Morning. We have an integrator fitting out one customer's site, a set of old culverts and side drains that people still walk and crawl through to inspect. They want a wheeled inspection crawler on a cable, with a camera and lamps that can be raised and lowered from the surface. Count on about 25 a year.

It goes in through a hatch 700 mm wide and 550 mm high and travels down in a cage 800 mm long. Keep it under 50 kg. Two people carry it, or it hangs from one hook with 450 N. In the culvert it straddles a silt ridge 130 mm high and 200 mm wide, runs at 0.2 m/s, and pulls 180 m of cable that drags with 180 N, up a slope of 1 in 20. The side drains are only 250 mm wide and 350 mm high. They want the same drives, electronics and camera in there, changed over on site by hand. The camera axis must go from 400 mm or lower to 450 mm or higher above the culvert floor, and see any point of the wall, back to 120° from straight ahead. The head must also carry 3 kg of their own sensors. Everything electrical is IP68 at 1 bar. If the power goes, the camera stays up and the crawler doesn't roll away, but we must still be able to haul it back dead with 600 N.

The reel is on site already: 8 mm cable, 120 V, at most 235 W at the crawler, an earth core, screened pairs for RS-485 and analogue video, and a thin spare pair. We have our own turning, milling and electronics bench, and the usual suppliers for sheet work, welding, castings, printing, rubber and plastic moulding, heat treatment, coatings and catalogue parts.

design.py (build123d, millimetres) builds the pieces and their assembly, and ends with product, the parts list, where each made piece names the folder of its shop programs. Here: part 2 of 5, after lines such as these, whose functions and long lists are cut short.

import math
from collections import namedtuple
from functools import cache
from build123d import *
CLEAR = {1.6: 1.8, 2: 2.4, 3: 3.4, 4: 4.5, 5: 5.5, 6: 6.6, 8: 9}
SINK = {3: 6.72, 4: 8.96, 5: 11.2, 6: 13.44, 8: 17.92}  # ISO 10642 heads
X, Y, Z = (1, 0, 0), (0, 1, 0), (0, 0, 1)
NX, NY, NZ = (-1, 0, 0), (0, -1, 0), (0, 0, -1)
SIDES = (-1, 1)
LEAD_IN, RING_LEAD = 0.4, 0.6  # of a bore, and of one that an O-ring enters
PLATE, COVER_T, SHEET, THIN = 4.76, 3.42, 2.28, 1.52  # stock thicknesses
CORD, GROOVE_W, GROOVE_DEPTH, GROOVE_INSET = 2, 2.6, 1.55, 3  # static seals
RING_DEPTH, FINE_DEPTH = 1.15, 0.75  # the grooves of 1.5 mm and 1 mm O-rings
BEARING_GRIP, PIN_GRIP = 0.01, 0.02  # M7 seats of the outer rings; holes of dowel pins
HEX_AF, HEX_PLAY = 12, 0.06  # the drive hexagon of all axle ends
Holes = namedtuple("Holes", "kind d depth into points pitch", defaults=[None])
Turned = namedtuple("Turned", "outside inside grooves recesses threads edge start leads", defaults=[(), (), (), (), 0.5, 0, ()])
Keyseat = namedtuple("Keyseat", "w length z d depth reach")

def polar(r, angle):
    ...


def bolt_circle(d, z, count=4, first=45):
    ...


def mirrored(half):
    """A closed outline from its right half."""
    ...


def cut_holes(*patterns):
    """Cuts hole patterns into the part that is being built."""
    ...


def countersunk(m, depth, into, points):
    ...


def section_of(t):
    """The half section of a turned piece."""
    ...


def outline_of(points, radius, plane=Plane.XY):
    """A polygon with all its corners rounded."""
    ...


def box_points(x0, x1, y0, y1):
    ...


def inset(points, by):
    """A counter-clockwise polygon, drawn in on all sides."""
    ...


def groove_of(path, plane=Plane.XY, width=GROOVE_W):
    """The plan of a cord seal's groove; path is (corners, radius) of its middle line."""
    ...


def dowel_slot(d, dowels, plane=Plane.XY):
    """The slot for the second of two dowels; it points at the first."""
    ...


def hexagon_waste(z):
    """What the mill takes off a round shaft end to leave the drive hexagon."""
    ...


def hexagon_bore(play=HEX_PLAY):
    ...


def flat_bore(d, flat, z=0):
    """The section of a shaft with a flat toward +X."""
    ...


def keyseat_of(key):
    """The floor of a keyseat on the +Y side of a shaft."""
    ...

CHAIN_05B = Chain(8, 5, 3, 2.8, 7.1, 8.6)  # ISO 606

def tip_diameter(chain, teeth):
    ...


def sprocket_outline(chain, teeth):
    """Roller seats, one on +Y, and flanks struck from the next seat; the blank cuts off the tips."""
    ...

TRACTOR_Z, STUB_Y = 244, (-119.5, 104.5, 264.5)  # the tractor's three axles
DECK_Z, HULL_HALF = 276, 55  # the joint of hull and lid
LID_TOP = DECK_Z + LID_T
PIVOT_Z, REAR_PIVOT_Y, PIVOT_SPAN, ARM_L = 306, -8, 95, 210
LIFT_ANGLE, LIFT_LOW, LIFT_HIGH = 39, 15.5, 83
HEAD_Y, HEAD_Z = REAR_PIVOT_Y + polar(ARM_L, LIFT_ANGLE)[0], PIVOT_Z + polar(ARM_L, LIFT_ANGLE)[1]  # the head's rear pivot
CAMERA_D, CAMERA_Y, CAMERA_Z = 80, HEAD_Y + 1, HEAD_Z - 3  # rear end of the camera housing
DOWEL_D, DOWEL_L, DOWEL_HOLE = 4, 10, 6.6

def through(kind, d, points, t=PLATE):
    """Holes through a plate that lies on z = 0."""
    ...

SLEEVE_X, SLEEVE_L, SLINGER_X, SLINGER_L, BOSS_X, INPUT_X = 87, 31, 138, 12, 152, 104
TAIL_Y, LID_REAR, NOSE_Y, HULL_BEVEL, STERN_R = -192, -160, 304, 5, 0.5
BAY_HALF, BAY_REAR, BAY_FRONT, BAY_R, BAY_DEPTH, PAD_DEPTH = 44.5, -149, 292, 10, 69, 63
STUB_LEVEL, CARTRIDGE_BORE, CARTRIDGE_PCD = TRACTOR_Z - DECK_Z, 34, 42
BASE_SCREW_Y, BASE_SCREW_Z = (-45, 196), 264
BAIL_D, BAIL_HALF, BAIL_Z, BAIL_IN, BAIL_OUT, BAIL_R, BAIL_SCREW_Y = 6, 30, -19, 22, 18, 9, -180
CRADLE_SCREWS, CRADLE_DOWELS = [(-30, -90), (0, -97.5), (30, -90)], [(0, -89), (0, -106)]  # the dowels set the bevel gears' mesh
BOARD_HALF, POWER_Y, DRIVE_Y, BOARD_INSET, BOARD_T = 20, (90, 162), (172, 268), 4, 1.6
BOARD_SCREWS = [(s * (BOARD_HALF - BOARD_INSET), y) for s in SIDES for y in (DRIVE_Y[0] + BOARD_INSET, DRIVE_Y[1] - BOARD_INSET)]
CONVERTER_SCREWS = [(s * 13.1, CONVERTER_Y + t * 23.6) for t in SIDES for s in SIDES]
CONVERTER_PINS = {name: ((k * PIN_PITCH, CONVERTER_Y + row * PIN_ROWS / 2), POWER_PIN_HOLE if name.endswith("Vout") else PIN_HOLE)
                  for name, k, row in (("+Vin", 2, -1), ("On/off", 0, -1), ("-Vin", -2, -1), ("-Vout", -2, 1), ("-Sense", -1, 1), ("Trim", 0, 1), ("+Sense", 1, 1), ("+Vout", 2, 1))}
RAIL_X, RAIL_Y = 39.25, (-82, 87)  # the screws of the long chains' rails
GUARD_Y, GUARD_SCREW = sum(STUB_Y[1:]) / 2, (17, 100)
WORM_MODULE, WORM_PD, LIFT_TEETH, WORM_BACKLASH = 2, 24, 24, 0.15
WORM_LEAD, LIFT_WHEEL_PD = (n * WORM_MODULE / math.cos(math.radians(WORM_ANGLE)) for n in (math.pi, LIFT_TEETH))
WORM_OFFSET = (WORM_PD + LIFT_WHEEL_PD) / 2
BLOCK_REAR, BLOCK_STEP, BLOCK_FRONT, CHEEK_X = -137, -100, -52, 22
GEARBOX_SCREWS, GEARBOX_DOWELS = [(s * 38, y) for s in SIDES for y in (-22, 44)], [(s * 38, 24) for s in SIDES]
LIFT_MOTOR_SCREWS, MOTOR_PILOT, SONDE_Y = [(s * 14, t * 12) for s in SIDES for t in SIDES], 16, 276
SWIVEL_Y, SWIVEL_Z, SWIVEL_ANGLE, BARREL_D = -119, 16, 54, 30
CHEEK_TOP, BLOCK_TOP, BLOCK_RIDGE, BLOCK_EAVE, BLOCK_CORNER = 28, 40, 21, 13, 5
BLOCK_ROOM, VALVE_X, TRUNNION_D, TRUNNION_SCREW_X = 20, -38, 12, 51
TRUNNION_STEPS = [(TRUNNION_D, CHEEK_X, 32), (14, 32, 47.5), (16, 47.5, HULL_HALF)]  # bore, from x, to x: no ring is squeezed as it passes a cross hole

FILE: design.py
BARREL_HALF, BARREL_FLAT, TRUNNION_X, WIRE_BORE = CHEEK_X - BLOCK_CORNER / 10, 12, 10, 7
BARREL = Turned([(BARREL_D, BARREL_HALF)], [(TRUNNION_D, 0.5 - TRUNNION_X), (WIRE_BORE, TRUNNION_X - 0.5), (TRUNNION_D, BARREL_HALF)], start=-BARREL_HALF, leads=[TRUNNION_D])
BARREL_HOLES = [Holes("flat", 24, BARREL_D / 2 - BARREL_FLAT, NY, [(0, BARREL_D / 2, 0)]), Holes("tap flat", 12, 10, NY, [(0, BARREL_FLAT, 0)], 1)]
TRUNNION_L, TRUNNION_RINGS, TRUNNION_DOG = HULL_HALF - TRUNNION_X, [(TRUNNION_D, 5), (TRUNNION_D, 17), (TRUNNION_STEPS[1][0], 34)], 6
TRUNNION = Turned([(d - 0.05, outer + 0.2 * (k == 1) - TRUNNION_X) for k, (d, _, outer) in enumerate(TRUNNION_STEPS)], [(WIRE_BORE, 32), (0, TRUNNION_L)], [(d - 2 * RING_DEPTH, z - 1, z + 1) for d, z in TRUNNION_RINGS])
TRUNNION_HOLES = [Holes("drill", 6.8, 14, NY, [(0, 7, -VALVE_X - TRUNNION_X)]),  # cores forward, fill gas from the rear
                  Holes("drill", 4.2, 8 - TRUNNION_DOG, NX, [(8, 0, TRUNNION_SCREW_X - TRUNNION_X)])]  # the set screw enters it, and so lines the first up
LINER_D, LINER_L, LINER_FROM = 7, 23, 2.5  # it keeps the cores off the edges of trunnion and block
BAIL_HOLES = Holes("drill", 3.2, BAIL_D, NZ, [(s * BAIL_HALF, BAIL_SCREW_Y - TAIL_Y, BAIL_D / 2) for s in SIDES])


def make_swivel_barrel():
    with BuildPart() as barrel:
        revolve(section_of(BARREL), Axis.Z)
        cut_holes(*BARREL_HOLES)
    return barrel.part


def make_swivel_trunnion():  # the cores pass its bore
    with BuildPart() as trunnion:
        revolve(section_of(TRUNNION), Axis.Z)
        cut_holes(*TRUNNION_HOLES)
    return trunnion.part


def make_towing_bail():
    with BuildPart() as bail:
        with BuildLine() as path:
            FilletPolyline((-BAIL_HALF, BAIL_IN - 0.5), (-BAIL_HALF, -BAIL_OUT), (BAIL_HALF, -BAIL_OUT), (BAIL_HALF, BAIL_IN - 0.5), radius=BAIL_R)
        with BuildSketch(Plane((-BAIL_HALF, BAIL_IN - 0.5, 0), z_dir=NY)):
            Circle(BAIL_D / 2)
        sweep(path=path.line)
        cut_holes(BAIL_HOLES)
    return bail.part


# stub axles
CARTRIDGE_X, CARTRIDGE_FLANGE, STUB_BEARING_Z, STUB_SEAL_Z = 44, 3, (0, 12.8), 20.5
CARTRIDGE_FACE, GAS_SEAL_Z = HULL_HALF - CARTRIDGE_X, STUB_BEARING_Z[1] - 0.4  # between the bearings a pressure seal faces inward; the outer seal faces the water
CARTRIDGE = Turned([(CARTRIDGE_BORE - 0.04, CARTRIDGE_FACE), (51, CARTRIDGE_FACE + CARTRIDGE_FLANGE), (33, 26)], [(28 - BEARING_GRIP, 7), (24, STUB_BEARING_Z[1]), (28 - BEARING_GRIP, 26)], [(CARTRIDGE_BORE - 2 * RING_DEPTH, 7.5, 9.5)], edge=0.4)
CARTRIDGE_HOLES = countersunk(3, CARTRIDGE_FLANGE, NZ, bolt_circle(CARTRIDGE_PCD, CARTRIDGE_FACE + CARTRIDGE_FLANGE))
AXLE_TEETH, AXLE_SPROCKET_L = 14, 10
AXLE_SPROCKET_X = (CARTRIDGE_X - AXLE_SPROCKET_L, CARTRIDGE_X - 2 * AXLE_SPROCKET_L)
STUB_X, STUB_WEB_X, SMALL_HUB_X, SMALL_FACE_X = AXLE_SPROCKET_X[1] - 3.5, 71, 58.5, 80
STUB_ENDS, STUB_CLIP = (SMALL_FACE_X - 0.4, INPUT_X - 2), (2.35, 3.5)
STUB_HEXES = (CARTRIDGE_X + 0.5 - STUB_X, STUB_WEB_X - STUB_X)
STUBS = [Turned([(HEX_AF - 0.2, STUB_CLIP[1]), (15, CARTRIDGE_X + STUB_BEARING_Z[1] + 7 - STUB_X), (18, STUB_HEXES[1]), (15, end - STUB_X)], grooves=[(9, *STUB_CLIP)], edge=0.3) for end in STUB_ENDS]
STUB_HOLE = Holes("tap", 6, 13, NZ, [(0, 0, STUB_ENDS[0] - STUB_X)])
AXLE_ROW = [(AXLE_SPROCKET_L + s * CHAIN_05B.tooth) / 2 for s in SIDES]
AXLE_SPACER = Turned([(20, AXLE_SPROCKET_L)], [(14, AXLE_SPROCKET_L)], edge=0.3)
AXLE_SPROCKET = Turned([(20, AXLE_ROW[0]), (tip_diameter(CHAIN_05B, AXLE_TEETH), AXLE_ROW[1]), (20, AXLE_SPROCKET_L)], [(HEX_AF, AXLE_SPROCKET_L)], edge=0.3)
SMALL_D, SMALL_HUB_D, SMALL_W, SMALL_GROOVES = 96, 58, 21, 24
SMALL_HUB = Turned([(SMALL_HUB_D, SMALL_FACE_X - SMALL_HUB_X)], [(46, STUB_WEB_X - SMALL_HUB_X), (HEX_AF, SMALL_FACE_X - SMALL_HUB_X)], edge=0.8)
COLLAR_L, COLLAR_D = SLEEVE_X - SMALL_FACE_X - 0.2, 34
COLLAR = Turned([(COLLAR_D, COLLAR_L)], [(14, COLLAR_L)])
COLLAR_HOLE = Holes("tap through", 4, COLLAR_D / 2 - 5, Y, [(0, -COLLAR_D / 2, COLLAR_L / 2)])


def make_axle_cartridge():
    with BuildPart() as cartridge:
        revolve(section_of(CARTRIDGE), Axis.Z)
        cut_holes(*CARTRIDGE_HOLES)
    return cartridge.part


def stub_axle(k):
    with BuildPart() as axle:
        revolve(section_of(STUBS[k]), Axis.Z)
        extrude(hexagon_waste(0), STUB_HEXES[0], mode=Mode.SUBTRACT)
        extrude(hexagon_waste(STUB_HEXES[1]), STUB_ENDS[k] - STUB_WEB_X, mode=Mode.SUBTRACT)
        if not k:
            cut_holes(STUB_HOLE)
    return axle.part


def make_stub_axle():
    return stub_axle(0)


def make_drive_axle():
    return stub_axle(1)


def make_axle_sprocket():
    with BuildPart() as sprocket:
        revolve(section_of(AXLE_SPROCKET), Axis.Z)
        extrude(sprocket_outline(CHAIN_05B, AXLE_TEETH), AXLE_SPROCKET_L, dir=Z, mode=Mode.INTERSECT)
        extrude(hexagon_bore(), AXLE_SPROCKET_L, mode=Mode.SUBTRACT)
    return sprocket.part


def make_axle_spacer():
    with BuildPart() as spacer:
        revolve(section_of(AXLE_SPACER), Axis.Z)
    return spacer.part


def make_small_hub():
    with BuildPart() as hub:
        revolve(section_of(SMALL_HUB), Axis.Z)
        extrude(hexagon_bore(), SMALL_FACE_X - SMALL_HUB_X, mode=Mode.SUBTRACT)
    return hub.part


def make_small_tyre():
    with BuildPart() as tyre:
        with BuildSketch(Plane.XZ):
            Polygon((SMALL_HUB_D / 2 + 0.05, 0), (SMALL_D / 2, 0), (SMALL_D / 2, SMALL_W - 8), (SMALL_D / 2 - 8, SMALL_W), (SMALL_HUB_D / 2 + 0.05, SMALL_W), align=None)
        revolve(axis=Axis.Z)
        with BuildSketch():
            with PolarLocations(SMALL_D / 2, SMALL_GROOVES):
                SlotOverall(8, 3.5)
        extrude(amount=SMALL_W, mode=Mode.SUBTRACT)
    return tyre.part


def make_wheel_collar():
    with BuildPart() as collar:
        revolve(section_of(COLLAR), Axis.Z)
        cut_holes(COLLAR_HOLE)
    return collar.part


# Rails carry the lower runs of the hull's chains
RAIL_W, RAIL_H, RAIL_END, RAIL_SEAT = 9, 9, 5, 5
GUARD_X, GUARD_WALL, GUARD_OUT, GUARD_H, GUARD_HALF, GUARD_TAB, GUARD_EYE = 22, 1.6, 34, 55.6, 104, 3, 20


def make_chain_rail():
    with BuildPart() as rail:
        extrude(outline_of(box_points(-RAIL_W / 2, RAIL_W / 2, RAIL_Y[0] - RAIL_END, RAIL_Y[1] + RAIL_END), 1), RAIL_H)
        chamfer(rail.faces().sort_by(Axis.Z)[-1].edges(), 0.5)
        cut_holes(through("drill", CLEAR[3], [(0, y) for y in RAIL_Y], RAIL_H), Holes("flat", 6.2, RAIL_H - RAIL_SEAT, NZ, [(0, y, RAIL_H) for y in RAIL_Y]))
    return rail.part


def make_chain_guard():
    web, roof = GUARD_X + GUARD_WALL, GUARD_H - GUARD_WALL
    section = [(GUARD_X, 0), (GUARD_OUT, 0), (GUARD_OUT, RAIL_H), (web, RAIL_H), (web, roof), (GUARD_OUT, roof), (GUARD_OUT, GUARD_H), (GUARD_X, GUARD_H)]
    tab = GUARD_HALF - GUARD_SCREW[1]
    with BuildPart() as guard:
        extrude(outline_of(section, 0, Plane.XZ), GUARD_HALF, both=True)
        for s in SIDES:
            extrude(outline_of(box_points(GUARD_SCREW[0] - tab, GUARD_X, s * GUARD_SCREW[1] - tab, s * GUARD_SCREW[1] + tab), 0), GUARD_TAB, dir=Z)
        cut_holes(through("drill", CLEAR[3], [(GUARD_SCREW[0], s * GUARD_SCREW[1]) for s in SIDES], GUARD_TAB),
                  Holes("drill", GUARD_EYE, GUARD_WALL, X, [(GUARD_X, y - GUARD_Y, STUB_LEVEL + PAD_DEPTH) for y in STUB_Y[1:]]))
    return guard.part


# motor cradle: X is the crawler's, Y its Z from the motor axes, Z runs to the rear from the motor face
MOTOR_X, MOTOR_Y, MOTOR_PCD, CLUTCH_D, CRADLE_L, CRADLE_WALL = 17.5, -40, 23, 30, 44, 4
CRADLE_HALF, CRADLE_TOP, CRADLE_BASE, CRADLE_FOOT, CLUTCH_SCREW_Z = 34, 19, DECK_Z - PAD_DEPTH - TRACTOR_Z, 5, 24
CRADLE_HEEL, CRADLE_TONGUE, TONGUE_HALF = 55, 71, 7
CRADLE_PLAN = mirrored([(CRADLE_HALF, 0), (CRADLE_HALF, CRADLE_HEEL), (TONGUE_HALF, CRADLE_HEEL), (TONGUE_HALF, CRADLE_TONGUE)])
CONTROL_HALF, CONTROL_Y, CONTROL_SCREWS = 34, (-83, -13), [(s * 30, y) for s in SIDES for y in (-79, -47)]
CRADLE_SOLE, SOLE_DOWELS = Plane.XZ.offset(-CRADLE_BASE), [(x, MOTOR_Y - y) for x, y in CRADLE_DOWELS]
CRADLE_HOLES = {
    "clutches": Holes("seat", CLUTCH_D, CRADLE_L - CRADLE_WALL, NZ, [(s * MOTOR_X, 0, CRADLE_L) for s in SIDES]),
    "pilots": Holes("ream", MOTOR_PILOT, CRADLE_WALL, Z, [(s * MOTOR_X, 0, 0) for s in SIDES]),
    "motors": Holes("drill", CLEAR[3], CRADLE_WALL, Z, [(s * MOTOR_X + x, y, z) for s in SIDES for x, y, z in bolt_circle(MOTOR_PCD, 0)]),
    "foot": Holes("drill", CLEAR[4], CRADLE_FOOT, Y, [(x, CRADLE_BASE, MOTOR_Y - y) for x, y in CRADLE_SCREWS]),
    "dowel": Holes("ream", DOWEL_D, CRADLE_FOOT, Y, [(x, CRADLE_BASE, z) for x, z in SOLE_DOWELS[:1]]),
    "set screws": Holes("tap through", 4, CRADLE_TOP - CLUTCH_D / 2 + 1, NY, [(s * MOTOR_X, CRADLE_TOP, CLUTCH_SCREW_Z) for s in SIDES]),
    "board": Holes("tap flat", 3, 6, NY, [(x, CRADLE_TOP, MOTOR_Y - y) for x, y in CONTROL_SCREWS]),
}


def cradle_foot():
    with BuildSketch(CRADLE_SOLE) as foot:
        Polygon(*CRADLE_PLAN, align=None)
        fillet([v for v in foot.vertices() if abs(v.X) < CRADLE_HALF - 1], 6.5)
    return foot.sketch


def cradle_body():
    return outline_of(box_points(-CRADLE_HALF, CRADLE_HALF, 0, CRADLE_L), 0, CRADLE_SOLE)


def make_motor_cradle():
    with BuildPart() as cradle:
        extrude(cradle_foot(), CRADLE_FOOT, dir=Y)
        extrude(cradle_body(), CRADLE_TOP - CRADLE_BASE, dir=Y)
        cut_holes(*CRADLE_HOLES.values())
        extrude(dowel_slot(DOWEL_D, SOLE_DOWELS, CRADLE_SOLE), CRADLE_FOOT, dir=Y, mode=Mode.SUBTRACT)
    return cradle.part


def bare_board(outline, screws):
    with BuildPart() as board:
        extrude(outline, BOARD_T, dir=Z)
        cut_holes(through("drill", 3.2, screws, BOARD_T))
    return board.part


POWER_BOARD, DRIVE_BOARD = (box_points(-BOARD_HALF, BOARD_HALF, *ends) for ends in (POWER_Y, DRIVE_Y))
CONTROL_BOARD = box_points(-CONTROL_HALF, CONTROL_HALF, *CONTROL_Y)
LOW_POST, BRIDGE_Y, TERMINAL_PITCH = 6, 197, 3.5
POWER_PLUGS = {"tether": (0, 95), "drive": (0, 145)}
DRIVE_PLUGS = {"supply": (0, 185), "left": (-9.5, 185), "right": (9.5, 185), "lift": (-10, 242), "signals": (9, 240), "control": (10, 250), "left lamp": (-5, 263), "right lamp": (5, 263)}
CONTROL_PLUGS = {"left encoder": (-27.5, -18), "lift sensor": (-16.5, -18), "lift encoder": (-5.5, -18), "signals": (7, -18), "right encoder": (19.5, -18), "supply": (28.8, -18), "nose": (-26, -27),
                 "camera": (-19, -65), "tether": (-6, -65), "lamps": (-21, -77), "left clutch": (-11, -78), "sonde": (0, -78), "right clutch": (11, -78)}


def make_power_board():
    with BuildPart() as board:
        add(bare_board(outline_of(POWER_BOARD, 0), CONVERTER_SCREWS))
        cut_holes(*(through("drill", d, [p], BOARD_T) for p, d in CONVERTER_PINS.values()))
    return board.part


def make_drive_board():
    return bare_board(outline_of(DRIVE_BOARD, 0), BOARD_SCREWS)


def make_control_board():
    return bare_board(outline_of(CONTROL_BOARD, 0), CONTROL_SCREWS)


# ---------------------------------------------------------------- lift; the gearbox's origin is on the lid, under the lift shaft
GEARBOX_HALF, GEARBOX_REAR, GEARBOX_FRONT, GEARBOX_TOP, LIFT_SHAFT_Z = 52, -36, 58, 55, PIVOT_Z - LID_TOP
GEARBOX_PROFILE = [(GEARBOX_REAR, 0), (GEARBOX_FRONT, 0), (GEARBOX_FRONT, GEARBOX_TOP - 9), (GEARBOX_FRONT - 18, GEARBOX_TOP), (GEARBOX_REAR + 2, GEARBOX_TOP), (GEARBOX_REAR, GEARBOX_TOP - 2)]
GEARBOX_ROOM_HALF, GEARBOX_ROOM_H, WORM_ROOM_H, LIFT_SEAL_X, LIFT_BEARING_X = 28, 52, 44, 33.5, 39
SENSOR_D, SENSOR_W, SENSOR_LUG, SENSOR_FLAT, SENSOR_L = 34, 10, 10, 7.6, 16  # a dowel in the roof clocks the lift sensor's body, and a flat on the shaft its rotor
GEARBOX_ROOMS = [(box_points(left, GEARBOX_ROOM_HALF, -28, front), high) for left, front, high in ((-GEARBOX_ROOM_HALF, 51, WORM_ROOM_H), (SENSOR_W + 1 - GEARBOX_ROOM_HALF, 20, GEARBOX_ROOM_H))]
GEARBOX_MOUNTS, GEARBOX_RECESS, GEARBOX_RECESS_DEPTH = [(s * 38, y) for s in SIDES for y in (-29, 12)], ([(0, -16), (32, 26), (-32, 26)], 3.5), 1
GEARBOX_CORNER = 6.5
GEARBOX_SEAL = (inset(box_points(-GEARBOX_HALF, GEARBOX_HALF, GEARBOX_REAR, GEARBOX_FRONT), GROOVE_INSET + 1), 6)
WORM_BUSH_FLANGE, WORM_BUSH_L, WORM_JOURNAL = 2, 6, 12  # the two bushes take the worm's thrust, up and down
GEARBOX_HOLES = {
    "lid": Holes("tap", 4, 10, Z, [(*p, 0) for p in GEARBOX_SCREWS]),
    "dowels": Holes("ream", DOWEL_D - PIN_GRIP, 6, Z, [(*p, 0) for p in GEARBOX_DOWELS]),
    "worm": Holes("seat", MOTOR_PILOT, WORM_BUSH_L - 1, Z, [(0, WORM_OFFSET, WORM_ROOM_H)]),
    "sensor": Holes("ream", DOWEL_D - PIN_GRIP, 7.3, Z, [(SENSOR_W / 2 - GEARBOX_ROOM_HALF, 0, WORM_ROOM_H)]),
    "mounts": Holes("tap", 5, 9.5, NZ, [(*p, GEARBOX_TOP) for p in GEARBOX_MOUNTS]),
    **{f"bearing {s}": Holes("seat", 28 - BEARING_GRIP, GEARBOX_HALF - LIFT_BEARING_X, (-s, 0, 0), [(s * GEARBOX_HALF, 0, LIFT_SHAFT_Z)]) for s in SIDES},
    **{f"gas seal {s}": Holes("ring seat", 24, LIFT_BEARING_X - LIFT_SEAL_X, (-s, 0, 0), [(s * LIFT_BEARING_X, 0, LIFT_SHAFT_Z)]) for s in SIDES},
    **{f"shaft {s}": Holes("flat", 22, LIFT_SEAL_X - GEARBOX_ROOM_HALF + 0.4, (-s, 0, 0), [(s * LIFT_SEAL_X, 0, LIFT_SHAFT_Z)]) for s in SIDES},  # the shaft passes with its keys in
}


def make_lift_gearbox():
    with BuildPart() as box:
        extrude(outline_of(GEARBOX_PROFILE, 0, Plane.YZ), GEARBOX_HALF, both=True)
        for plan, high in GEARBOX_ROOMS:
            extrude(outline_of(plan, GEARBOX_CORNER), high, mode=Mode.SUBTRACT)
        extrude(outline_of(*GEARBOX_RECESS, Plane.XY.offset(GEARBOX_TOP)), GEARBOX_RECESS_DEPTH, dir=NZ, mode=Mode.SUBTRACT)
        extrude(groove_of(GEARBOX_SEAL), GROOVE_DEPTH, dir=Z, mode=Mode.SUBTRACT)
        cut_holes(*GEARBOX_HOLES.values())
    return box.part


SIDE_X, BUSH_FLANGE, ARM_PLAY = 60, 1, 0.1  # inner face of base and head plates
ARM_X = SIDE_X + PLATE + ARM_PLAY + BUSH_FLANGE
ARM_OUT = ARM_X + PLATE
# The front arms locate the head sideways. The hoop sets the rear arms' width, so they float on the shoulders of their pivot screws
REAR_ARM_PLAY, PIVOT_SHOULDER = 0.6, 7
REAR_ARM_X = SIDE_X + PLATE + REAR_ARM_PLAY + BUSH_FLANGE
REAR_ARM_OUT = REAR_ARM_X + PLATE
# The crawler is hoisted by the eye on its head: 450 N there are 91 N m on the lift shaft with the arms down. The hexagons, 17 long in the arms' hubs, then bear 110 MPa,
# and the wheel's two keys 155; the shaft is tempered to 30 HRC and yields at 700
LIFT_WHEEL_W, LIFT_HUB_D, LIFT_HUB_X, LIFT_SEAT_D, LIFT_STEP_X, ARM_HUB_X = 18, 34, 22, 17, 31, GEARBOX_HALF + 1
LIFT_KEY, LIFT_CLIP = Keyseat(5, 28, 6, LIFT_SEAT_D, 3, 10.8), (15, 29, 1.5)  # an E-clip keeps the wheel against the shaft's collar
LIFT_CLIP_X, SENSOR_FLAT_X = -LIFT_WHEEL_W / 2 - LIFT_CLIP[2], (-LIFT_STEP_X, SENSOR_L + 0.2 - GEARBOX_ROOM_HALF)
LIFT_SHAFT_HALF = ARM_OUT - 0.4
LIFT_SHAFT = Turned([(15, -LIFT_STEP_X), (LIFT_SEAT_D, LIFT_HUB_X), (19, LIFT_STEP_X), (15, LIFT_SHAFT_HALF)], grooves=[(LIFT_CLIP[0], LIFT_CLIP_X - 0.05, -LIFT_WHEEL_W / 2)],
                    start=-LIFT_SHAFT_HALF)  # its bearings and seals go on after it is in
LIFT_SHAFT_HOLES = [Holes("tap", 6, 13, (0, 0, -s), [(0, 0, s * LIFT_SHAFT_HALF)]) for s in SIDES]
WORM_FROM, WORM_TO, WORM_FOOT, WORM_NECK, WORM_PLAY = 10, 38, -3.5, 18, 0.15  # from the lid's top
WORM = Turned([(WORM_JOURNAL - 0.03, WORM_BUSH_FLANGE), (WORM_NECK, WORM_FROM), (WORM_PD + 2 * WORM_MODULE, WORM_TO), (WORM_NECK, WORM_ROOM_H - WORM_BUSH_FLANGE - WORM_PLAY), (WORM_JOURNAL - 0.03, WORM_ROOM_H + 3.5)], start=WORM_FOOT, edge=0.3)
WORM_BORE, WORM_FLAT, WORM_BORE_L = 8.06, 3.03, 11.5  # on an 8 mm shaft with a flat
WORM_PILOT = Holes("drill", 6.8, WORM_BORE_L + 2, Z, [(-0.5, 0, WORM_FOOT)])
WORM_ROOT = WORM_PD / 2 - 1.25 * WORM_MODULE
WORM_GAP = WORM_LEAD / 2 - 2.5 * WORM_MODULE * math.tan(math.radians(20)) + WORM_BACKLASH  # the groove's width at its root


def sensor_flat():
    return outline_of(box_points(-LIFT_SEAT_D / 2, LIFT_SEAT_D / 2, *SENSOR_FLAT_X), 3.5, Plane.XZ.offset(-SENSOR_FLAT))


def make_lift_shaft():
    with BuildPart() as shaft:
        revolve(section_of(LIFT_SHAFT), Axis.Z)
        for s in SIDES:
            extrude(hexagon_waste(s * ARM_HUB_X), ARM_OUT - ARM_HUB_X, dir=(0, 0, s), mode=Mode.SUBTRACT)
            extrude(Rot(0, 0, 90 - s * 90) * keyseat_of(LIFT_KEY), LIFT_KEY.w, dir=(0, s, 0), mode=Mode.SUBTRACT)
        extrude(sensor_flat(), LIFT_SEAT_D / 2, dir=Y, mode=Mode.SUBTRACT)
        cut_holes(*LIFT_SHAFT_HOLES)
    return shaft.part


def make_lift_worm():
    rise, start = 2.25 * WORM_MODULE + 0.3, WORM_FROM - WORM_LEAD
    flare = rise * math.tan(math.radians(20))
    with BuildPart() as turn:
        with BuildSketch(Plane.XZ):
            Polygon((WORM_ROOT, -WORM_GAP / 2), (WORM_ROOT + rise, -WORM_GAP / 2 - flare), (WORM_ROOT + rise, WORM_GAP / 2 + flare), (WORM_ROOT, WORM_GAP / 2), align=None)
        sweep(path=Edge.make_helix(WORM_LEAD, WORM_LEAD, WORM_PD / 2), is_frenet=True)
    with BuildPart() as worm:
        revolve(section_of(WORM), Axis.Z)
        for k in range(round((WORM_TO - start) / WORM_LEAD) + 1):
            with Locations((0, 0, start + k * WORM_LEAD)):
                add(turn.part, mode=Mode.SUBTRACT)
        cut_holes(WORM_PILOT)
        extrude(flat_bore(WORM_BORE, WORM_FLAT, WORM_FOOT), WORM_BORE_L, dir=Z, mode=Mode.SUBTRACT)
    return worm.part


# side plates: X and Y are the crawler's Y and Z, from the lower and upper rear pivot
BASE_POINTS = [(-90, 0), (-62, -36), (-48, -56), (214, -56), (238, -6), (232, 20), (130, 30), (8, 33), (-42, 35)]
BASE_ROD, HEAD_ROD, ROD_D, ROLLER_D, ROLLERS = (-35, 25), (-43, 52), 8, 10.5, 3
SPRING_FOOT, SPRING_ARM, SPRING_X, SPRING_EYE = polar(34, -25), 150, 79, 6
BASE_SCREWS = [(y - REAR_PIVOT_Y, BASE_SCREW_Z - PIVOT_Z) for y in BASE_SCREW_Y]
BASE_GAP, BASE_SPIGOT, BASE_SPIGOT_L, BASE_SPIGOT_GRIP = SIDE_X - HULL_HALF, 7.5, 4.5, 0.03  # the spacers are pressed into the base plates
ARM_W, ARM_EYE, BUSH_D, ARM_HUB_L = 20, 24, 10, ARM_X - ARM_HUB_X
BASE_WINDOW, BASE_WINDOW_D, BASE_BLANK = (170, -1), 20, (154, -19)
# The front arms come down on one pair of screw heads, and the rear arms rise against another, before the head meets the lid or the gas springs run out.
STOP_ASIDE, LOW_STOP_R, HIGH_STOP_R = (ARM_W + 8.5) / 2, 45, 24
LIFT_STOPS = [tuple(Vector(pivot, 0) + Vector(r, s * STOP_ASIDE).rotate(Axis.Z, angle))[:2] for pivot, r, s, angle in ((PIVOT_SPAN, LOW_STOP_R, -1, LIFT_LOW), (0, HIGH_STOP_R, 1, LIFT_HIGH))]
BASE_HOLES = [through("drill", CLEAR[5], [BASE_ROD]), through("ream", BASE_SPIGOT, BASE_SCREWS), through("ream", 6, [(0, 0), SPRING_FOOT]), through("drill", 5.3, LIFT_STOPS), through("tap through", 4, [BASE_BLANK])]
SADDLE_Y, SADDLE_L, SADDLE_TOP, SADDLE_SCREWS = 23, 28, 52, (22, 42)  # from the head's pivot and the camera's axis
HEAD_POINTS = [(-52, -13), (100, -13), (110, -2), (106, 14), (80, 44), (46, 52), (38, 85), (0, 82), (-56, 58), (-64, 8)]
SPLITTER_AT = (-30, 20)
HEAD_SCREWS = [(SADDLE_Y + SADDLE_L / 2, CAMERA_Z - HEAD_Z + z) for z in SADDLE_SCREWS]
HEAD_HOLES = [through("drill", CLEAR[5], [*HEAD_SCREWS, HEAD_ROD, SPLITTER_AT]), through("ream", 6, [(0, 0), (PIVOT_SPAN, 0)])]
HOOP_ANGLE, HOOP_SCREW, HOOP_EAR = 107, 15, 14  # a second screw keeps the hoop from folding
HOOP_SCREW_AT = tuple(Vector(SPRING_ARM, 0) + Vector(polar(HOOP_SCREW, HOOP_ANGLE - LIFT_ANGLE)))[:2]
REAR_ARM_HOLES = [through("ream", BUSH_D, [(0, 0), (ARM_L, 0)]), through("ream", 6, [(SPRING_ARM, 0)]), through("tap through", 5, [HOOP_SCREW_AT])]
FRONT_ARM_HOLES = [through("ream", BUSH_D, [(ARM_L, 0)]), Holes("drill", HEX_AF - 0.2, ARM_HUB_L + PLATE, NZ, [(0, 0, PLATE)])]


def base_outline():
    with BuildSketch() as outline:
        Polygon(*BASE_POINTS, align=None)
        fillet(outline.vertices(), 12)
        with Locations((STUB_Y[1] - REAR_PIVOT_Y, TRACTOR_Z - PIVOT_Z)):
            Circle(SMALL_D / 2 + 4, mode=Mode.SUBTRACT)
        with Locations((PIVOT_SPAN, -10)):
            SlotCenterToCenter(20, ARM_EYE + 2, rotation=90, mode=Mode.SUBTRACT)
        fillet([v for v in outline.vertices() if 50 < v.X < 175 and v.Y < -5], 3)
        with Locations(BASE_WINDOW):
            Circle(BASE_WINDOW_D / 2, mode=Mode.SUBTRACT)
    return outline.sketch


def make_base_plate():
    with BuildPart() as plate:
        extrude(base_outline(), PLATE, dir=Z)
        cut_holes(*BASE_HOLES)
    return plate.part


def head_outline():
    return outline_of(HEAD_POINTS, 6)


def make_head_plate():
    with BuildPart() as plate:
        extrude(head_outline(), PLATE, dir=Z)
        cut_holes(*HEAD_HOLES)
    return plate.part


def arm_outline():
    with BuildSketch() as outline:
        with Locations((ARM_L / 2, 0)):
            Rectangle(ARM_L, ARM_W)
        with Locations((0, 0), (ARM_L, 0)):
            Circle(ARM_EYE / 2)
        fillet([v for v in outline.vertices() if abs(abs(v.Y) - ARM_W / 2) < 0.01], 15)
    return outline.sketch


def rear_arm_outline():
    with BuildSketch() as outline:
        add(arm_outline())
        with Locations(HOOP_SCREW_AT):
            Circle(HOOP_EAR / 2)
        fillet([v for v in outline.vertices() if abs(v.Y - ARM_W / 2) < 0.01 and abs(v.X - SPRING_ARM) < ARM_W], 4)
    return outline.sketch


def make_rear_arm():
    with BuildPart() as arm:
        extrude(rear_arm_outline(), PLATE, dir=Z)
        cut_holes(*REAR_ARM_HOLES)
    return arm.part


def make_front_arm():
    with BuildPart() as arm:
        extrude(arm_outline(), PLATE, dir=Z)
        with BuildSketch():
            Circle(ARM_EYE / 2)
        extrude(amount=-ARM_HUB_L)
        cut_holes(*FRONT_ARM_HOLES)
        extrude(hexagon_bore(), ARM_HUB_L, both=True, mode=Mode.SUBTRACT)
    return arm.part


CROSS_ROD = Turned([(ROD_D, SIDE_X)], start=-SIDE_X, edge=0.3)
CROSS_ROD_HOLES = [Holes("tap", 5, 10, (0, 0, -s), [(0, 0, s * SIDE_X)]) for s in SIDES]
ROLLER_PITCH = 2 * SIDE_X / ROLLERS
ROLLER = Turned([(ROLLER_D, ROLLER_PITCH - 0.2)], [(ROD_D + 0.2, ROLLER_PITCH - 0.2)], edge=0.3)
BASE_SPACER = Turned([(14, BASE_GAP), (BASE_SPIGOT + BASE_SPIGOT_GRIP, BASE_GAP + BASE_SPIGOT_L)], [(CLEAR[5], BASE_GAP + BASE_SPIGOT_L)], edge=0.3)
HOOP_D, HOOP_TOP, HOOP_TAIL, HOOP_FLAT = 8, 142, 10, 33
HOOP_T = 0.4 * HOOP_D
HOOP_HALF = REAR_ARM_OUT + HOOP_T / 2
HOOP_HOLES = [Holes("drill", d, HOOP_T, (-s, 0, 0), [(s * (HOOP_HALF + HOOP_T / 2), y, 0)]) for d, y in ((6.2, 0), (5.2, HOOP_SCREW)) for s in SIDES]
PIN_COLLAR, PIN_FLATS = 12, 10


def spring_pin_sizes(collar, thread):
    """A gas spring's pin, from the face that its nut draws it against."""
    eye = collar + SPRING_EYE + 0.2
    return Turned([(6, 0), (PIN_COLLAR, collar), (5.95, eye + 2.5)], grooves=[(4, eye, eye + 0.8), (4.6, -2, 0)], threads=[(6, 1, -thread, -2)], start=-thread, edge=0.4)

SPRING_PINS = [spring_pin_sizes(SPRING_X - SIDE_X - PLATE, 12.5), spring_pin_sizes(SPRING_X - REAR_ARM_OUT - HOOP_T, 15.7)]


def make_cross_rod():
    with BuildPart() as rod:
        revolve(section_of(CROSS_ROD), Axis.Z)
        cut_holes(*CROSS_ROD_HOLES)
    return rod.part


def make_roller():
    with BuildPart() as roller:
        revolve(section_of(ROLLER), Axis.Z)
    return roller.part


def make_base_spacer():  # keeps aluminium off brass, and brings the plate's load to its screw at the hull's face
    with BuildPart() as spacer:
        revolve(section_of(BASE_SPACER), Axis.Z)
    return spacer.part


def spring_pin(t):
    with BuildPart() as pin:
        revolve(section_of(t), Axis.Z)
        with Locations([(s * (PIN_FLATS + PIN_COLLAR) / 2, 0, t.outside[1][1] - 2) for s in SIDES]):
            Box(PIN_COLLAR, PIN_COLLAR, 4, mode=Mode.SUBTRACT)
    return pin.part


def make_lower_spring_pin():
    return spring_pin(SPRING_PINS[0])


def make_upper_spring_pin():
    return spring_pin(SPRING_PINS[1])


def make_hoop():
    """The hoop that guards the jumpers, in the XY plane, its larger holes on the X axis."""
    flat_end, round_again, bend = HOOP_FLAT - HOOP_TAIL, HOOP_FLAT - HOOP_TAIL + 1.2 * HOOP_D, HOOP_TOP - HOOP_HALF
    with BuildPart() as hoop:
        with BuildLine() as path:
            arch = ThreePointArc((-HOOP_HALF, bend), (0, HOOP_TOP), (HOOP_HALF, bend))
            Line((-HOOP_HALF, round_again), arch @ 0)
            Line(arch @ 1, (HOOP_HALF, round_again))
        with BuildSketch(Plane((-HOOP_HALF, round_again, 0), x_dir=Z, z_dir=Y)):
            Circle(HOOP_D / 2)
        sweep(path=path.line)
        for s in SIDES:
            with BuildSketch(Plane((s * HOOP_HALF, flat_end, 0), x_dir=Z, z_dir=Y)) as flat:
                SlotOverall(1.96 * HOOP_D, HOOP_T)
            with BuildSketch(Plane((s * HOOP_HALF, round_again, 0), x_dir=Z, z_dir=Y)):
                Circle(HOOP_D / 2)
            loft()
            extrude(flat.sketch, HOOP_FLAT, dir=NY)
        cut_holes(*HOOP_HOLES)
    return hoop.part


# camera clamp and lamps: X is the crawler's, Y its Z from the camera's axis, Z runs to the rear
STRAP_SCREW_X, STRAP_WALL, STRAP_EAR, CLAMP_GAP = 52, 5, 12, 0.5
LAMP_X, LAMP_Z, LAMP_D, LAMP_SPIGOT, YOKE_T, YOKE_RING, YOKE_BASE = 38, 74, 50, 42, 9.53, 52, 41.5
YOKE_SCREWS, EYE_SCREWS = [(s * 12, 46.5) for s in SIDES], [(s * 13, 68) for s in SIDES]
EYE_W, EYE_H, EYE_T, EYE_HOLE, EYE_FOOT, EYE_BEVEL = 48, 34, 12.7, 18, 12, 5  # it takes a hook at any height of the lift
SADDLE_MOUNT_X, SADDLE_BLANKS = 36, [(s * 36, 31) for s in SIDES]
EYE_AT = (0, SADDLE_TOP + EYE_H / 2)
SADDLE_HOLES = {
    "strap": Holes("tap", 5, 11, Y, [(s * STRAP_SCREW_X, CLAMP_GAP, SADDLE_L / 2) for s in SIDES]),
    "yoke": Holes("tap", 4, 9, Z, [(*p, 0) for p in YOKE_SCREWS]),
    "mounts": Holes("tap", 5, 9.5, NY, [(s * SADDLE_MOUNT_X, SADDLE_TOP, SADDLE_L / 4) for s in SIDES]),
    "blanks": Holes("tap", 4, 7.2, NZ, [(*p, SADDLE_L) for p in SADDLE_BLANKS]),
    **{f"side {s}": Holes("tap", 5, 9, (-s, 0, 0), [(s * SIDE_X, z, SADDLE_L / 2) for z in SADDLE_SCREWS]) for s in SIDES},
}
STRAP_HOLES = Holes("drill", CLEAR[5], STRAP_EAR - CLAMP_GAP, NY, [(s * STRAP_SCREW_X, -CLAMP_GAP, SADDLE_L / 2) for s in SIDES])
YOKE_HOLES = {
    "lamps": through("seat", LAMP_SPIGOT, [(s * LAMP_X, LAMP_Z) for s in SIDES], YOKE_T),
    "hook": through("flat", EYE_HOLE, [EYE_AT], YOKE_T)._replace(depth=YOKE_T + 0.4),
    "saddle": through("drill", CLEAR[4], YOKE_SCREWS, YOKE_T),
    "eye": through("tap through", 3, EYE_SCREWS, YOKE_T),
    "set screws": Holes("tap through", 4, (YOKE_RING - LAMP_SPIGOT) / 2 + 1, NY, [(s * LAMP_X, LAMP_Z + YOKE_RING / 2, YOKE_T / 2) for s in SIDES]),
}
EYE_HOLES = {
    "eye": through("seat", EYE_HOLE, [EYE_AT], EYE_T),
    "screws": through("drill", CLEAR[3], EYE_SCREWS, EYE_T),
    "heads": Holes("flat", 6, 3.2, NZ, [(*p, EYE_T) for p in EYE_SCREWS]),
}


def saddle_outline():
    with BuildSketch() as outline:
        Polygon(*box_points(-SIDE_X, SIDE_X, CLAMP_GAP, SADDLE_TOP), align=None)
        Circle(CAMERA_D / 2, mode=Mode.SUBTRACT)
    return outline.sketch


def make_camera_saddle():
    with BuildPart() as saddle:
        extrude(saddle_outline(), SADDLE_L)
        cut_holes(*SADDLE_HOLES.values())
    return saddle.part


def strap_outline():
    with BuildSketch() as outline:
        Circle(CAMERA_D / 2 + STRAP_WALL)
        Rectangle(2 * SIDE_X - 4, 2 * STRAP_EAR)
        fillet([v for v in outline.vertices() if abs(v.X) < STRAP_SCREW_X and v.Y < -1], 5)
        Circle(CAMERA_D / 2, mode=Mode.SUBTRACT)
        split(bisect_by=Plane.XZ.offset(CLAMP_GAP), keep=Keep.TOP)
    return outline.sketch


def make_camera_strap():
    with BuildPart() as strap:
        extrude(strap_outline(), SADDLE_L, dir=Z)
        cut_holes(STRAP_HOLES)
    return strap.part


def yoke_outline():
    with BuildSketch() as outline:
        Polygon(*box_points(-LAMP_X + 12, LAMP_X - 12, YOKE_BASE, LAMP_Z - 2), align=None)
        with Locations([(s * LAMP_X, LAMP_Z) for s in SIDES]):
            Circle(YOKE_RING / 2)
        fillet([v for v in outline.vertices() if abs(v.X) < LAMP_X], 3.5)
    return outline.sketch


def make_lamp_yoke():
    with BuildPart() as yoke:
        extrude(yoke_outline(), YOKE_T, dir=Z)
        cut_holes(*YOKE_HOLES.values())
    return yoke.part


def eye_outline():
    return outline_of(mirrored([(EYE_FOOT / 2, SADDLE_TOP), (EYE_W / 2, SADDLE_TOP + EYE_BEVEL), (EYE_W / 2, SADDLE_TOP + EYE_H)]), 3)


def make_lifting_eye():
    with BuildPart() as eye:
        extrude(eye_outline(), EYE_T)
        cut_holes(*EYE_HOLES.values())
    return eye.part


LAMP_L, LAMP_BACK, HOLDER_Z, BULB_L, GLASS_Z, GLASS_D, GLASS_T, LAMP_THREAD = 56, 7, 16, 26, 43, 41, 4, 45
BEZEL_Z, LAMP_GLAND = GLASS_Z + GLASS_T + 0.3, 2.5  # the glass lies on a ledge, gripped by the O-ring round its edge; the bezel seats on the shell
LAMP_SHELL = Turned([(LAMP_SPIGOT - 0.06, YOKE_T), (LAMP_D, LAMP_L)], [(0, LAMP_BACK), (20, HOLDER_Z), (35.4, GLASS_Z), (GLASS_D + 0.15, BEZEL_Z - LAMP_GLAND), (GLASS_D + 2 * RING_DEPTH, BEZEL_Z - 0.1), (LAMP_THREAD, LAMP_L)],
                    recesses=[(LAMP_THREAD + 0.4, BEZEL_Z - 0.1, BEZEL_Z + 1.9)], threads=[(LAMP_THREAD, 1, LAMP_L, BEZEL_Z + 1.9)], edge=0.3)
LAMP_HOLE = Holes("tap through", 12, LAMP_BACK, Z, [(0, 0, 0)])
BEZEL_L, BEZEL_RIM = LAMP_L - BEZEL_Z, 3
LAMP_BEZEL = Turned([(LAMP_THREAD, BEZEL_L), (LAMP_D, BEZEL_L + BEZEL_RIM)], [(36, BEZEL_L + BEZEL_RIM)], [(LAMP_THREAD - 1.6, BEZEL_L - 2, BEZEL_L)], threads=[(LAMP_THREAD, 1, 0, BEZEL_L - 2)])
LAMP_BEZEL_HOLES = Holes("flat", 3, 2.2, NZ, bolt_circle(42, BEZEL_L + BEZEL_RIM, 2))  # for a pin spanner


def make_lamp_shell():
    with BuildPart() as shell:
        revolve(section_of(LAMP_SHELL), Axis.Z)
        cut_holes(LAMP_HOLE)
    return shell.part


def make_lamp_bezel():
    with BuildPart() as bezel:
        revolve(section_of(LAMP_BEZEL), Axis.Z)
        cut_holes(LAMP_BEZEL_HOLES)
    return bezel.part


# ---------------------------------------------------------------- camera; all but its rear end. Z runs forward from the housing's rear end
GEAR_MODULE, GEAR_BACKLASH, GEAR_W, PINION_TEETH, ROLL_TEETH, TILT_TEETH = 0.5, 0.06, 4, 17, 82, 56
ROLL_OFFSET, TILT_OFFSET = (GEAR_MODULE * (PINION_TEETH + n) / 2 for n in (ROLL_TEETH, TILT_TEETH))
HOUSING_L, HOUSING_BORE, BULKHEAD_Z, ROLL_BEARING_Z, ROLL_SEAL_Z = 80, 72, 45.5, (54.5, 63.5), (71, 75.5)  # two lip seals, with grease between them
PINION_Z = 2.4  # from the motor plate's face on the gears' side
HOUSING_MOUTH, MOUTH_L = HOUSING_BORE + 2, 7.5  # the cap's ring passes the screw holes unsqueezed
HOUSING = Turned([(CAMERA_D, HOUSING_L)], [(HOUSING_MOUTH, MOUTH_L), (HOUSING_BORE, BULKHEAD_Z), (44, ROLL_BEARING_Z[0]), (37 - BEARING_GRIP, ROLL_BEARING_Z[0] + 7), (33, ROLL_BEARING_Z[1]), (37 - BEARING_GRIP, HOUSING_L)],
                 edge=0.4, leads=[HOUSING_BORE])
POST_CIRCLE, CAMERA_POST, CAP_SCREW_Z, CAP_SCREW_ANGLES = 58, 14, 4.5, (30, 150, 270)
POSTS = bolt_circle(POST_CIRCLE, BULKHEAD_Z, 3, 60)
PIN_D, PIN_L, PIN_DEPTH = 3, 10, 7.5
ROLL_DOWELS, TILT_DOWELS = bolt_circle(POST_CIRCLE, BULKHEAD_Z, 2, 90), [(s * 12, -17) for s in SIDES]  # they set each motor plate, and so its gears' centres


def radial(kind, d, depth, r, z, angles):
    return [Holes(kind, d, depth, (*polar(-1, a), 0), [(*polar(r, a), z)]) for a in angles]


HOUSING_HOLES = [Holes("flat", 19.05, ROLL_BEARING_Z[0] - BULKHEAD_Z, Z, [(ROLL_OFFSET, 0, BULKHEAD_Z)]), Holes("tap", 3, 7, Z, POSTS),
                 *radial("drill", CLEAR[3], 5, CAMERA_D / 2, CAP_SCREW_Z, CAP_SCREW_ANGLES), *radial("sink", SINK[3], 0, CAMERA_D / 2, CAP_SCREW_Z, CAP_SCREW_ANGLES),
                 Holes("ream", PIN_D - PIN_GRIP, PIN_DEPTH, Z, ROLL_DOWELS)]
CAP_T, CAP_WALL, CAP_RING_Z, CAP_L = 4, 7, 11.5, 15
CAP = Turned([(CAMERA_D, 0), (HOUSING_MOUTH - 0.1, MOUTH_L - 0.3), (HOUSING_BORE - 0.06, CAP_L)], [(0, CAP_WALL - CAP_T), (58, 9), (63, CAP_L)], [(HOUSING_BORE - 3.1, CAP_RING_Z - GROOVE_W / 2, CAP_RING_Z + GROOVE_W / 2)], start=-CAP_T, edge=0.8)
CAP_HOLES = [Holes("tap through", 16, CAP_WALL, Z, [(0, 0, -CAP_T)]), *radial("tap flat", 3, 5.8, HOUSING_MOUTH / 2, CAP_SCREW_Z, CAP_SCREW_ANGLES)]
MOTOR_EARS, SLIP_EARS, SLIP_D, SLIP_FLANGE = 4.5, 9.25, 12.5, 1.5
ROLL_HOME, TILT_HOME, HALL_D, MAGNET_D, MAGNET_T = (0, -15), (0, -9.3), 3, 3, 2  # a magnet in each clutch hub passes a Hall switch at 0 degrees, however far its gear has slipped
ROLL_PLATE_D, CAMERA_BOARD_D, BOARD_NOTCH, BOARD_EYE = 68, 68, 19, 6
ROLL_PLATE_HOLES = [through("drill", CLEAR[3], POSTS, THIN), through("drill", SLIP_D + 0.2, [(0, 0)], THIN), through("drill", HALL_D + 0.1, [ROLL_HOME], THIN), through("ream", 4, [(ROLL_OFFSET, 0)], THIN),
                    through("drill", CLEAR[1.6], [(ROLL_OFFSET, s * MOTOR_EARS) for s in SIDES], THIN), through("tap through", 2, [(0, s * SLIP_EARS) for s in SIDES], THIN), through("ream", PIN_D, ROLL_DOWELS[:1], THIN)]
# Each large gear runs free, and a disc spring presses it on the lining of a hub. Roll slips at 1 N m (110 N) and tilt at 0.65 N m (150 N); the gearheads bear 1.2 and 0.8 N m there
DiscSpring = namedtuple("DiscSpring", "d bore t free fitted")
ROLL_SPRING, TILT_SPRING = DiscSpring(39.6, 25.5, 0.5, 1.3, 0.7), DiscSpring(16, 8.2, 0.4, 0.9, 0.55)
LINING_T, HUB_FLANGE_T, HALL_GAP, GEAR_PLAY = 0.5, 3, 0.6, 0.05
ROLL_LINING, TILT_LINING, ROLL_SHIM = (29, 36, LINING_T), (11, 23, LINING_T), (25.1, 28.5, 1)
ROLL_HUB_Z, ROLL_HUB_D, ROLL_GEAR_BORE, HEAD_ROOM, SPINDLE_PCD = BULKHEAD_Z + HALL_GAP, 36, 28.5, 2.2, 19
ROLL_LINING_Z, ROLL_SHIM_Z, SPINDLE_Z = ROLL_HUB_Z + HUB_FLANGE_T, ROLL_BEARING_Z[0] - ROLL_SHIM[2], ROLL_HUB_Z + 4
ROLL_GEAR_END = ROLL_SHIM_Z - ROLL_SPRING.fitted
ROLL_HUB = Turned([(ROLL_HUB_D, ROLL_LINING_Z), (ROLL_GEAR_BORE - GEAR_PLAY, ROLL_GEAR_END - 0.3)], [(23.5, ROLL_HUB_Z + HEAD_ROOM), (SLIP_D + 1, SPINDLE_Z), (25.04, ROLL_GEAR_END - 0.3)], start=ROLL_HUB_Z, edge=0.3)
ROLL_GEAR = Turned([(GEAR_MODULE * (ROLL_TEETH + 2), ROLL_GEAR_END)], [(ROLL_HUB_D + 0.6, ROLL_LINING_Z + LINING_T), (ROLL_GEAR_BORE, ROLL_GEAR_END)], start=BULKHEAD_Z + PINION_Z, edge=0.2)
ROLL_HUB_HOLES = Holes("drill", CLEAR[2], SPINDLE_Z - ROLL_HUB_Z - HEAD_ROOM, Z, bolt_circle(SPINDLE_PCD, ROLL_HUB_Z + HEAD_ROOM))
ROLL_MAGNET = Holes("flat", MAGNET_D + 0.1, MAGNET_T, Z, [(*ROLL_HOME, ROLL_HUB_Z)])
PINION_BORE, PINION_FLAT = 3.04, 1.02  # on a 3 mm shaft with a flat
PINION = Turned([(GEAR_MODULE * (PINION_TEETH + 2), GEAR_W)], edge=0.2)
FORK_Z, FORK_BASE, FORK_IN, FORK_T, FORK_W, FORK_SCREW, TILT_Z = HOUSING_L + 1, 18, 29, 11, 30, 11, 142
FORK_WIRE_Z, CHANNEL_W, CHANNEL_DEPTH = FORK_Z + FORK_BASE / 2, 6, 4
SPINDLE_L = FORK_Z + FORK_BASE
# The seals run on a hardened and ground sleeve, which is bonded to the spindle over an O-ring
SEAL_SLEEVE, SLEEVE_RING_Z = Turned([(28, FORK_Z)], [(25.03, FORK_Z)], start=ROLL_BEARING_Z[1] + 7, edge=0.3), FORK_Z - 3
# The slip ring's rotor stands clear in the spindle, and a pin in its slot takes it round; it draws out to the rear with the roll plate
ROTOR_D, ROTOR_Z, DRIVE_PIN_D, DRIVE_PIN_L, DRIVE_PIN_R, DRIVE_PIN_Z = 10, (16, 22), 2, 8, 3.5, ROLL_BEARING_Z[1] - 1
SPINDLE = Turned([(25, FORK_Z), (CAMERA_D, SPINDLE_L)], [(SLIP_D + 1, DRIVE_PIN_Z - 2.4), (ROTOR_D + 1, FORK_WIRE_Z + 3), (0, SPINDLE_L)],
                 [(25 - 2 * FINE_DEPTH, SLEEVE_RING_Z - 0.7, SLEEVE_RING_Z + 0.7)], start=SPINDLE_Z, edge=0.4)
SPINDLE_HOLES = [Holes("tap", 2, 7, Z, bolt_circle(SPINDLE_PCD, SPINDLE_Z)), Holes("drill", CHANNEL_W, FORK_IN, X, [(-FORK_IN, 0, FORK_WIRE_Z)]),
                 *(Holes("tap", 3, 8, (-s, 0, 0), [(s * FORK_IN, t * FORK_SCREW, FORK_WIRE_Z) for t in SIDES]) for s in SIDES), *radial("ream", DRIVE_PIN_D - PIN_GRIP, DRIVE_PIN_L, 25 / 2, DRIVE_PIN_Z, [0])]
FORK_REACH = TILT_Z - FORK_WIRE_Z  # a fork arm's origin is on the tilt axis, and it lies toward -Y
FORK_SCREWS, FORK_TIP_SCREW = [(s * FORK_SCREW, -FORK_REACH) for s in SIDES], [(s * FORK_SCREW, -8) for s in SIDES]
# The left arm's channel is dry: a cord seals it to its cover, and O-rings to spindle and trunnion. The twelve leads run through it, and part at a plug
FORK_CORD, FORK_GROOVE_W, FORK_SEAL_R, FORK_RING, FORK_SET_Z = 1.5, 2, 6.4, (8, 12), 4
FORK_SEAL = (box_points(-FORK_SEAL_R, FORK_SEAL_R, -FORK_REACH - FORK_SEAL_R, FORK_SEAL_R), FORK_SEAL_R - 0.4)
FORK_HOLES = {
    "trunnion": through("ream", 8, [(0, 0)], FORK_T),
    "lead-in": Holes("sink", 8 + 2 * LEAD_IN, 0, Z, [(0, 0, 0)]),
    "wires": through("drill", CHANNEL_W, [(0, -FORK_REACH)], FORK_T),
    "spindle": through("drill", CLEAR[3], FORK_SCREWS, FORK_T),
    "cover": Holes("tap", 3, 6.5, NZ, [(*p, FORK_T) for p in FORK_TIP_SCREW]),
    "set screw": Holes("tap through", 3, FORK_W / 2 - 3, NX, [(FORK_W / 2, 0, FORK_SET_Z)]),
}
FORK_COVER_HOLES = through("drill", CLEAR[3], FORK_SCREWS + FORK_TIP_SCREW, SHEET)
# the shell's Z is the tilt axis, and it looks along +Y
SHELL_D, SHELL_HALF, SHELL_BORE, SHELL_THREAD, SHELL_FLOOR, TILT_LEDGE, TILT_BEARING_Z = 72, 28, 53, 55, 17, 8.6, 18.5
SHELL_FACE, SHELL_WALL, SHELL_CORNER, WINDOW_D, WINDOW_T, BEZEL_D, BEZEL_T, BEZEL_PCD = 30, 21, 5, 28, 3, 42, 6, 36
SHELL_NECK, CAMERA_MOTOR_L = SHELL_HALF - 6.5, 34
SHELL = Turned([(SHELL_D, SHELL_HALF)], [(16 - BEARING_GRIP, -TILT_BEARING_Z), (12, SHELL_FLOOR), (SHELL_BORE, SHELL_NECK), (SHELL_THREAD, SHELL_HALF)],
               recesses=[(SHELL_THREAD + 0.4, SHELL_NECK, SHELL_NECK + 2)], threads=[(SHELL_THREAD, 1, SHELL_HALF, SHELL_NECK + 2)], start=-SHELL_HALF)
TILT_PLATE_SCREWS, STOP_PIN_R, LIGHT_LEAD_R, WINDOW_RING = [(s * 17, -11) for s in SIDES], 26, 9.6, (23.4, 27.6, RING_DEPTH)
WINDOW_SCREWS = [(u, SHELL_FACE, v) for u, v, _ in bolt_circle(BEZEL_PCD, 0)]
SHELL_HOLES = {
    "motor": Holes("flat", 16.2, CAMERA_MOTOR_L + 0.3, NZ, [(0, -TILT_OFFSET, TILT_LEDGE)]),
    "motor leads": Holes("flat", 8, TILT_LEDGE + SHELL_FLOOR, NZ, [(0, -8, TILT_LEDGE)]),
    "plate": Holes("tap", 3, 6, NZ, [(*p, TILT_LEDGE) for p in TILT_PLATE_SCREWS]),
    "dowels": Holes("ream", PIN_D - PIN_GRIP, PIN_DEPTH, NZ, [(*p, TILT_LEDGE) for p in TILT_DOWELS]),
    "stop pin": Holes("ream", PIN_D - PIN_GRIP, 6, Z, [(0, STOP_PIN_R, -SHELL_HALF)]),
    "face": Holes("flat", BEZEL_D + 0.4, SHELL_D / 2 - SHELL_FACE, NY, [(0, SHELL_D / 2, 0)]),
    "light ring": Holes("flat", 21.2, 3, NY, [(0, SHELL_FACE, 0)]),
    "module": Holes("tap through", 16, SHELL_FACE - 3 - SHELL_WALL, NY, [(0, SHELL_FACE - 3, 0)], 1),
    "light leads": Holes("drill", 1.5, SHELL_FACE - 3 - SHELL_WALL, NY, [(0, SHELL_FACE - 3, -LIGHT_LEAD_R)]),
    "bezel": Holes("tap", 2, 5, NY, WINDOW_SCREWS),
}
SHELL_COVER = Turned([(SHELL_BORE - 0.06, SHELL_NECK + 2), (SHELL_THREAD, SHELL_HALF)], [(12, TILT_BEARING_Z), (16 - BEARING_GRIP, SHELL_HALF)], [(SHELL_BORE - 2 * RING_DEPTH, 18.5, 20.5)], threads=[(SHELL_THREAD, 1, SHELL_HALF, SHELL_NECK + 2)], start=SHELL_FLOOR, edge=0.4)
SHELL_COVER_HOLES = Holes("flat", 4, 3, NZ, [(s * 19, 0, SHELL_HALF) for s in SIDES])  # for a pin spanner
TILT_END = FORK_IN + FORK_T - CHANNEL_DEPTH
TILT_RING_Z, TILT_FLAT, TILT_FLAT_Z = FORK_IN + 1.3, 3.5, FORK_IN + FORK_SET_Z - 1.6  # each arm's set screw bears on a flat
TILT_PIN = Turned([(10.4, TILT_BEARING_Z), (8, TILT_END)], [(4.5, TILT_END)], [(8 - 2 * FINE_DEPTH, TILT_RING_Z - 0.7, TILT_RING_Z + 0.7)], start=TILT_BEARING_Z - 1.5, edge=0.3)
TILT_HUB_Z, TILT_GEAR_Z, TILT_HUB_D, TILT_HUB_BORE, TILT_HUB_FLAT = TILT_LEDGE + THIN + HALL_GAP, TILT_LEDGE + THIN + PINION_Z, 23.5, 6.5, 2.5
TILT_LINING_Z, TILT_SPRING_Z, TILT_SPINDLE_FLAT = TILT_HUB_Z + HUB_FLANGE_T, TILT_GEAR_Z + GEAR_W, TILT_HUB_FLAT - 0.02
TILT_HUB = Turned([(TILT_HUB_D, TILT_LINING_Z)], start=TILT_HUB_Z, edge=0.2)
TILT_HUB_SINK = Holes("sink", TILT_HUB_BORE + 0.5, 0, NZ, [(0, 0, TILT_LINING_Z)])  # clears the corner of the spindle's shoulder
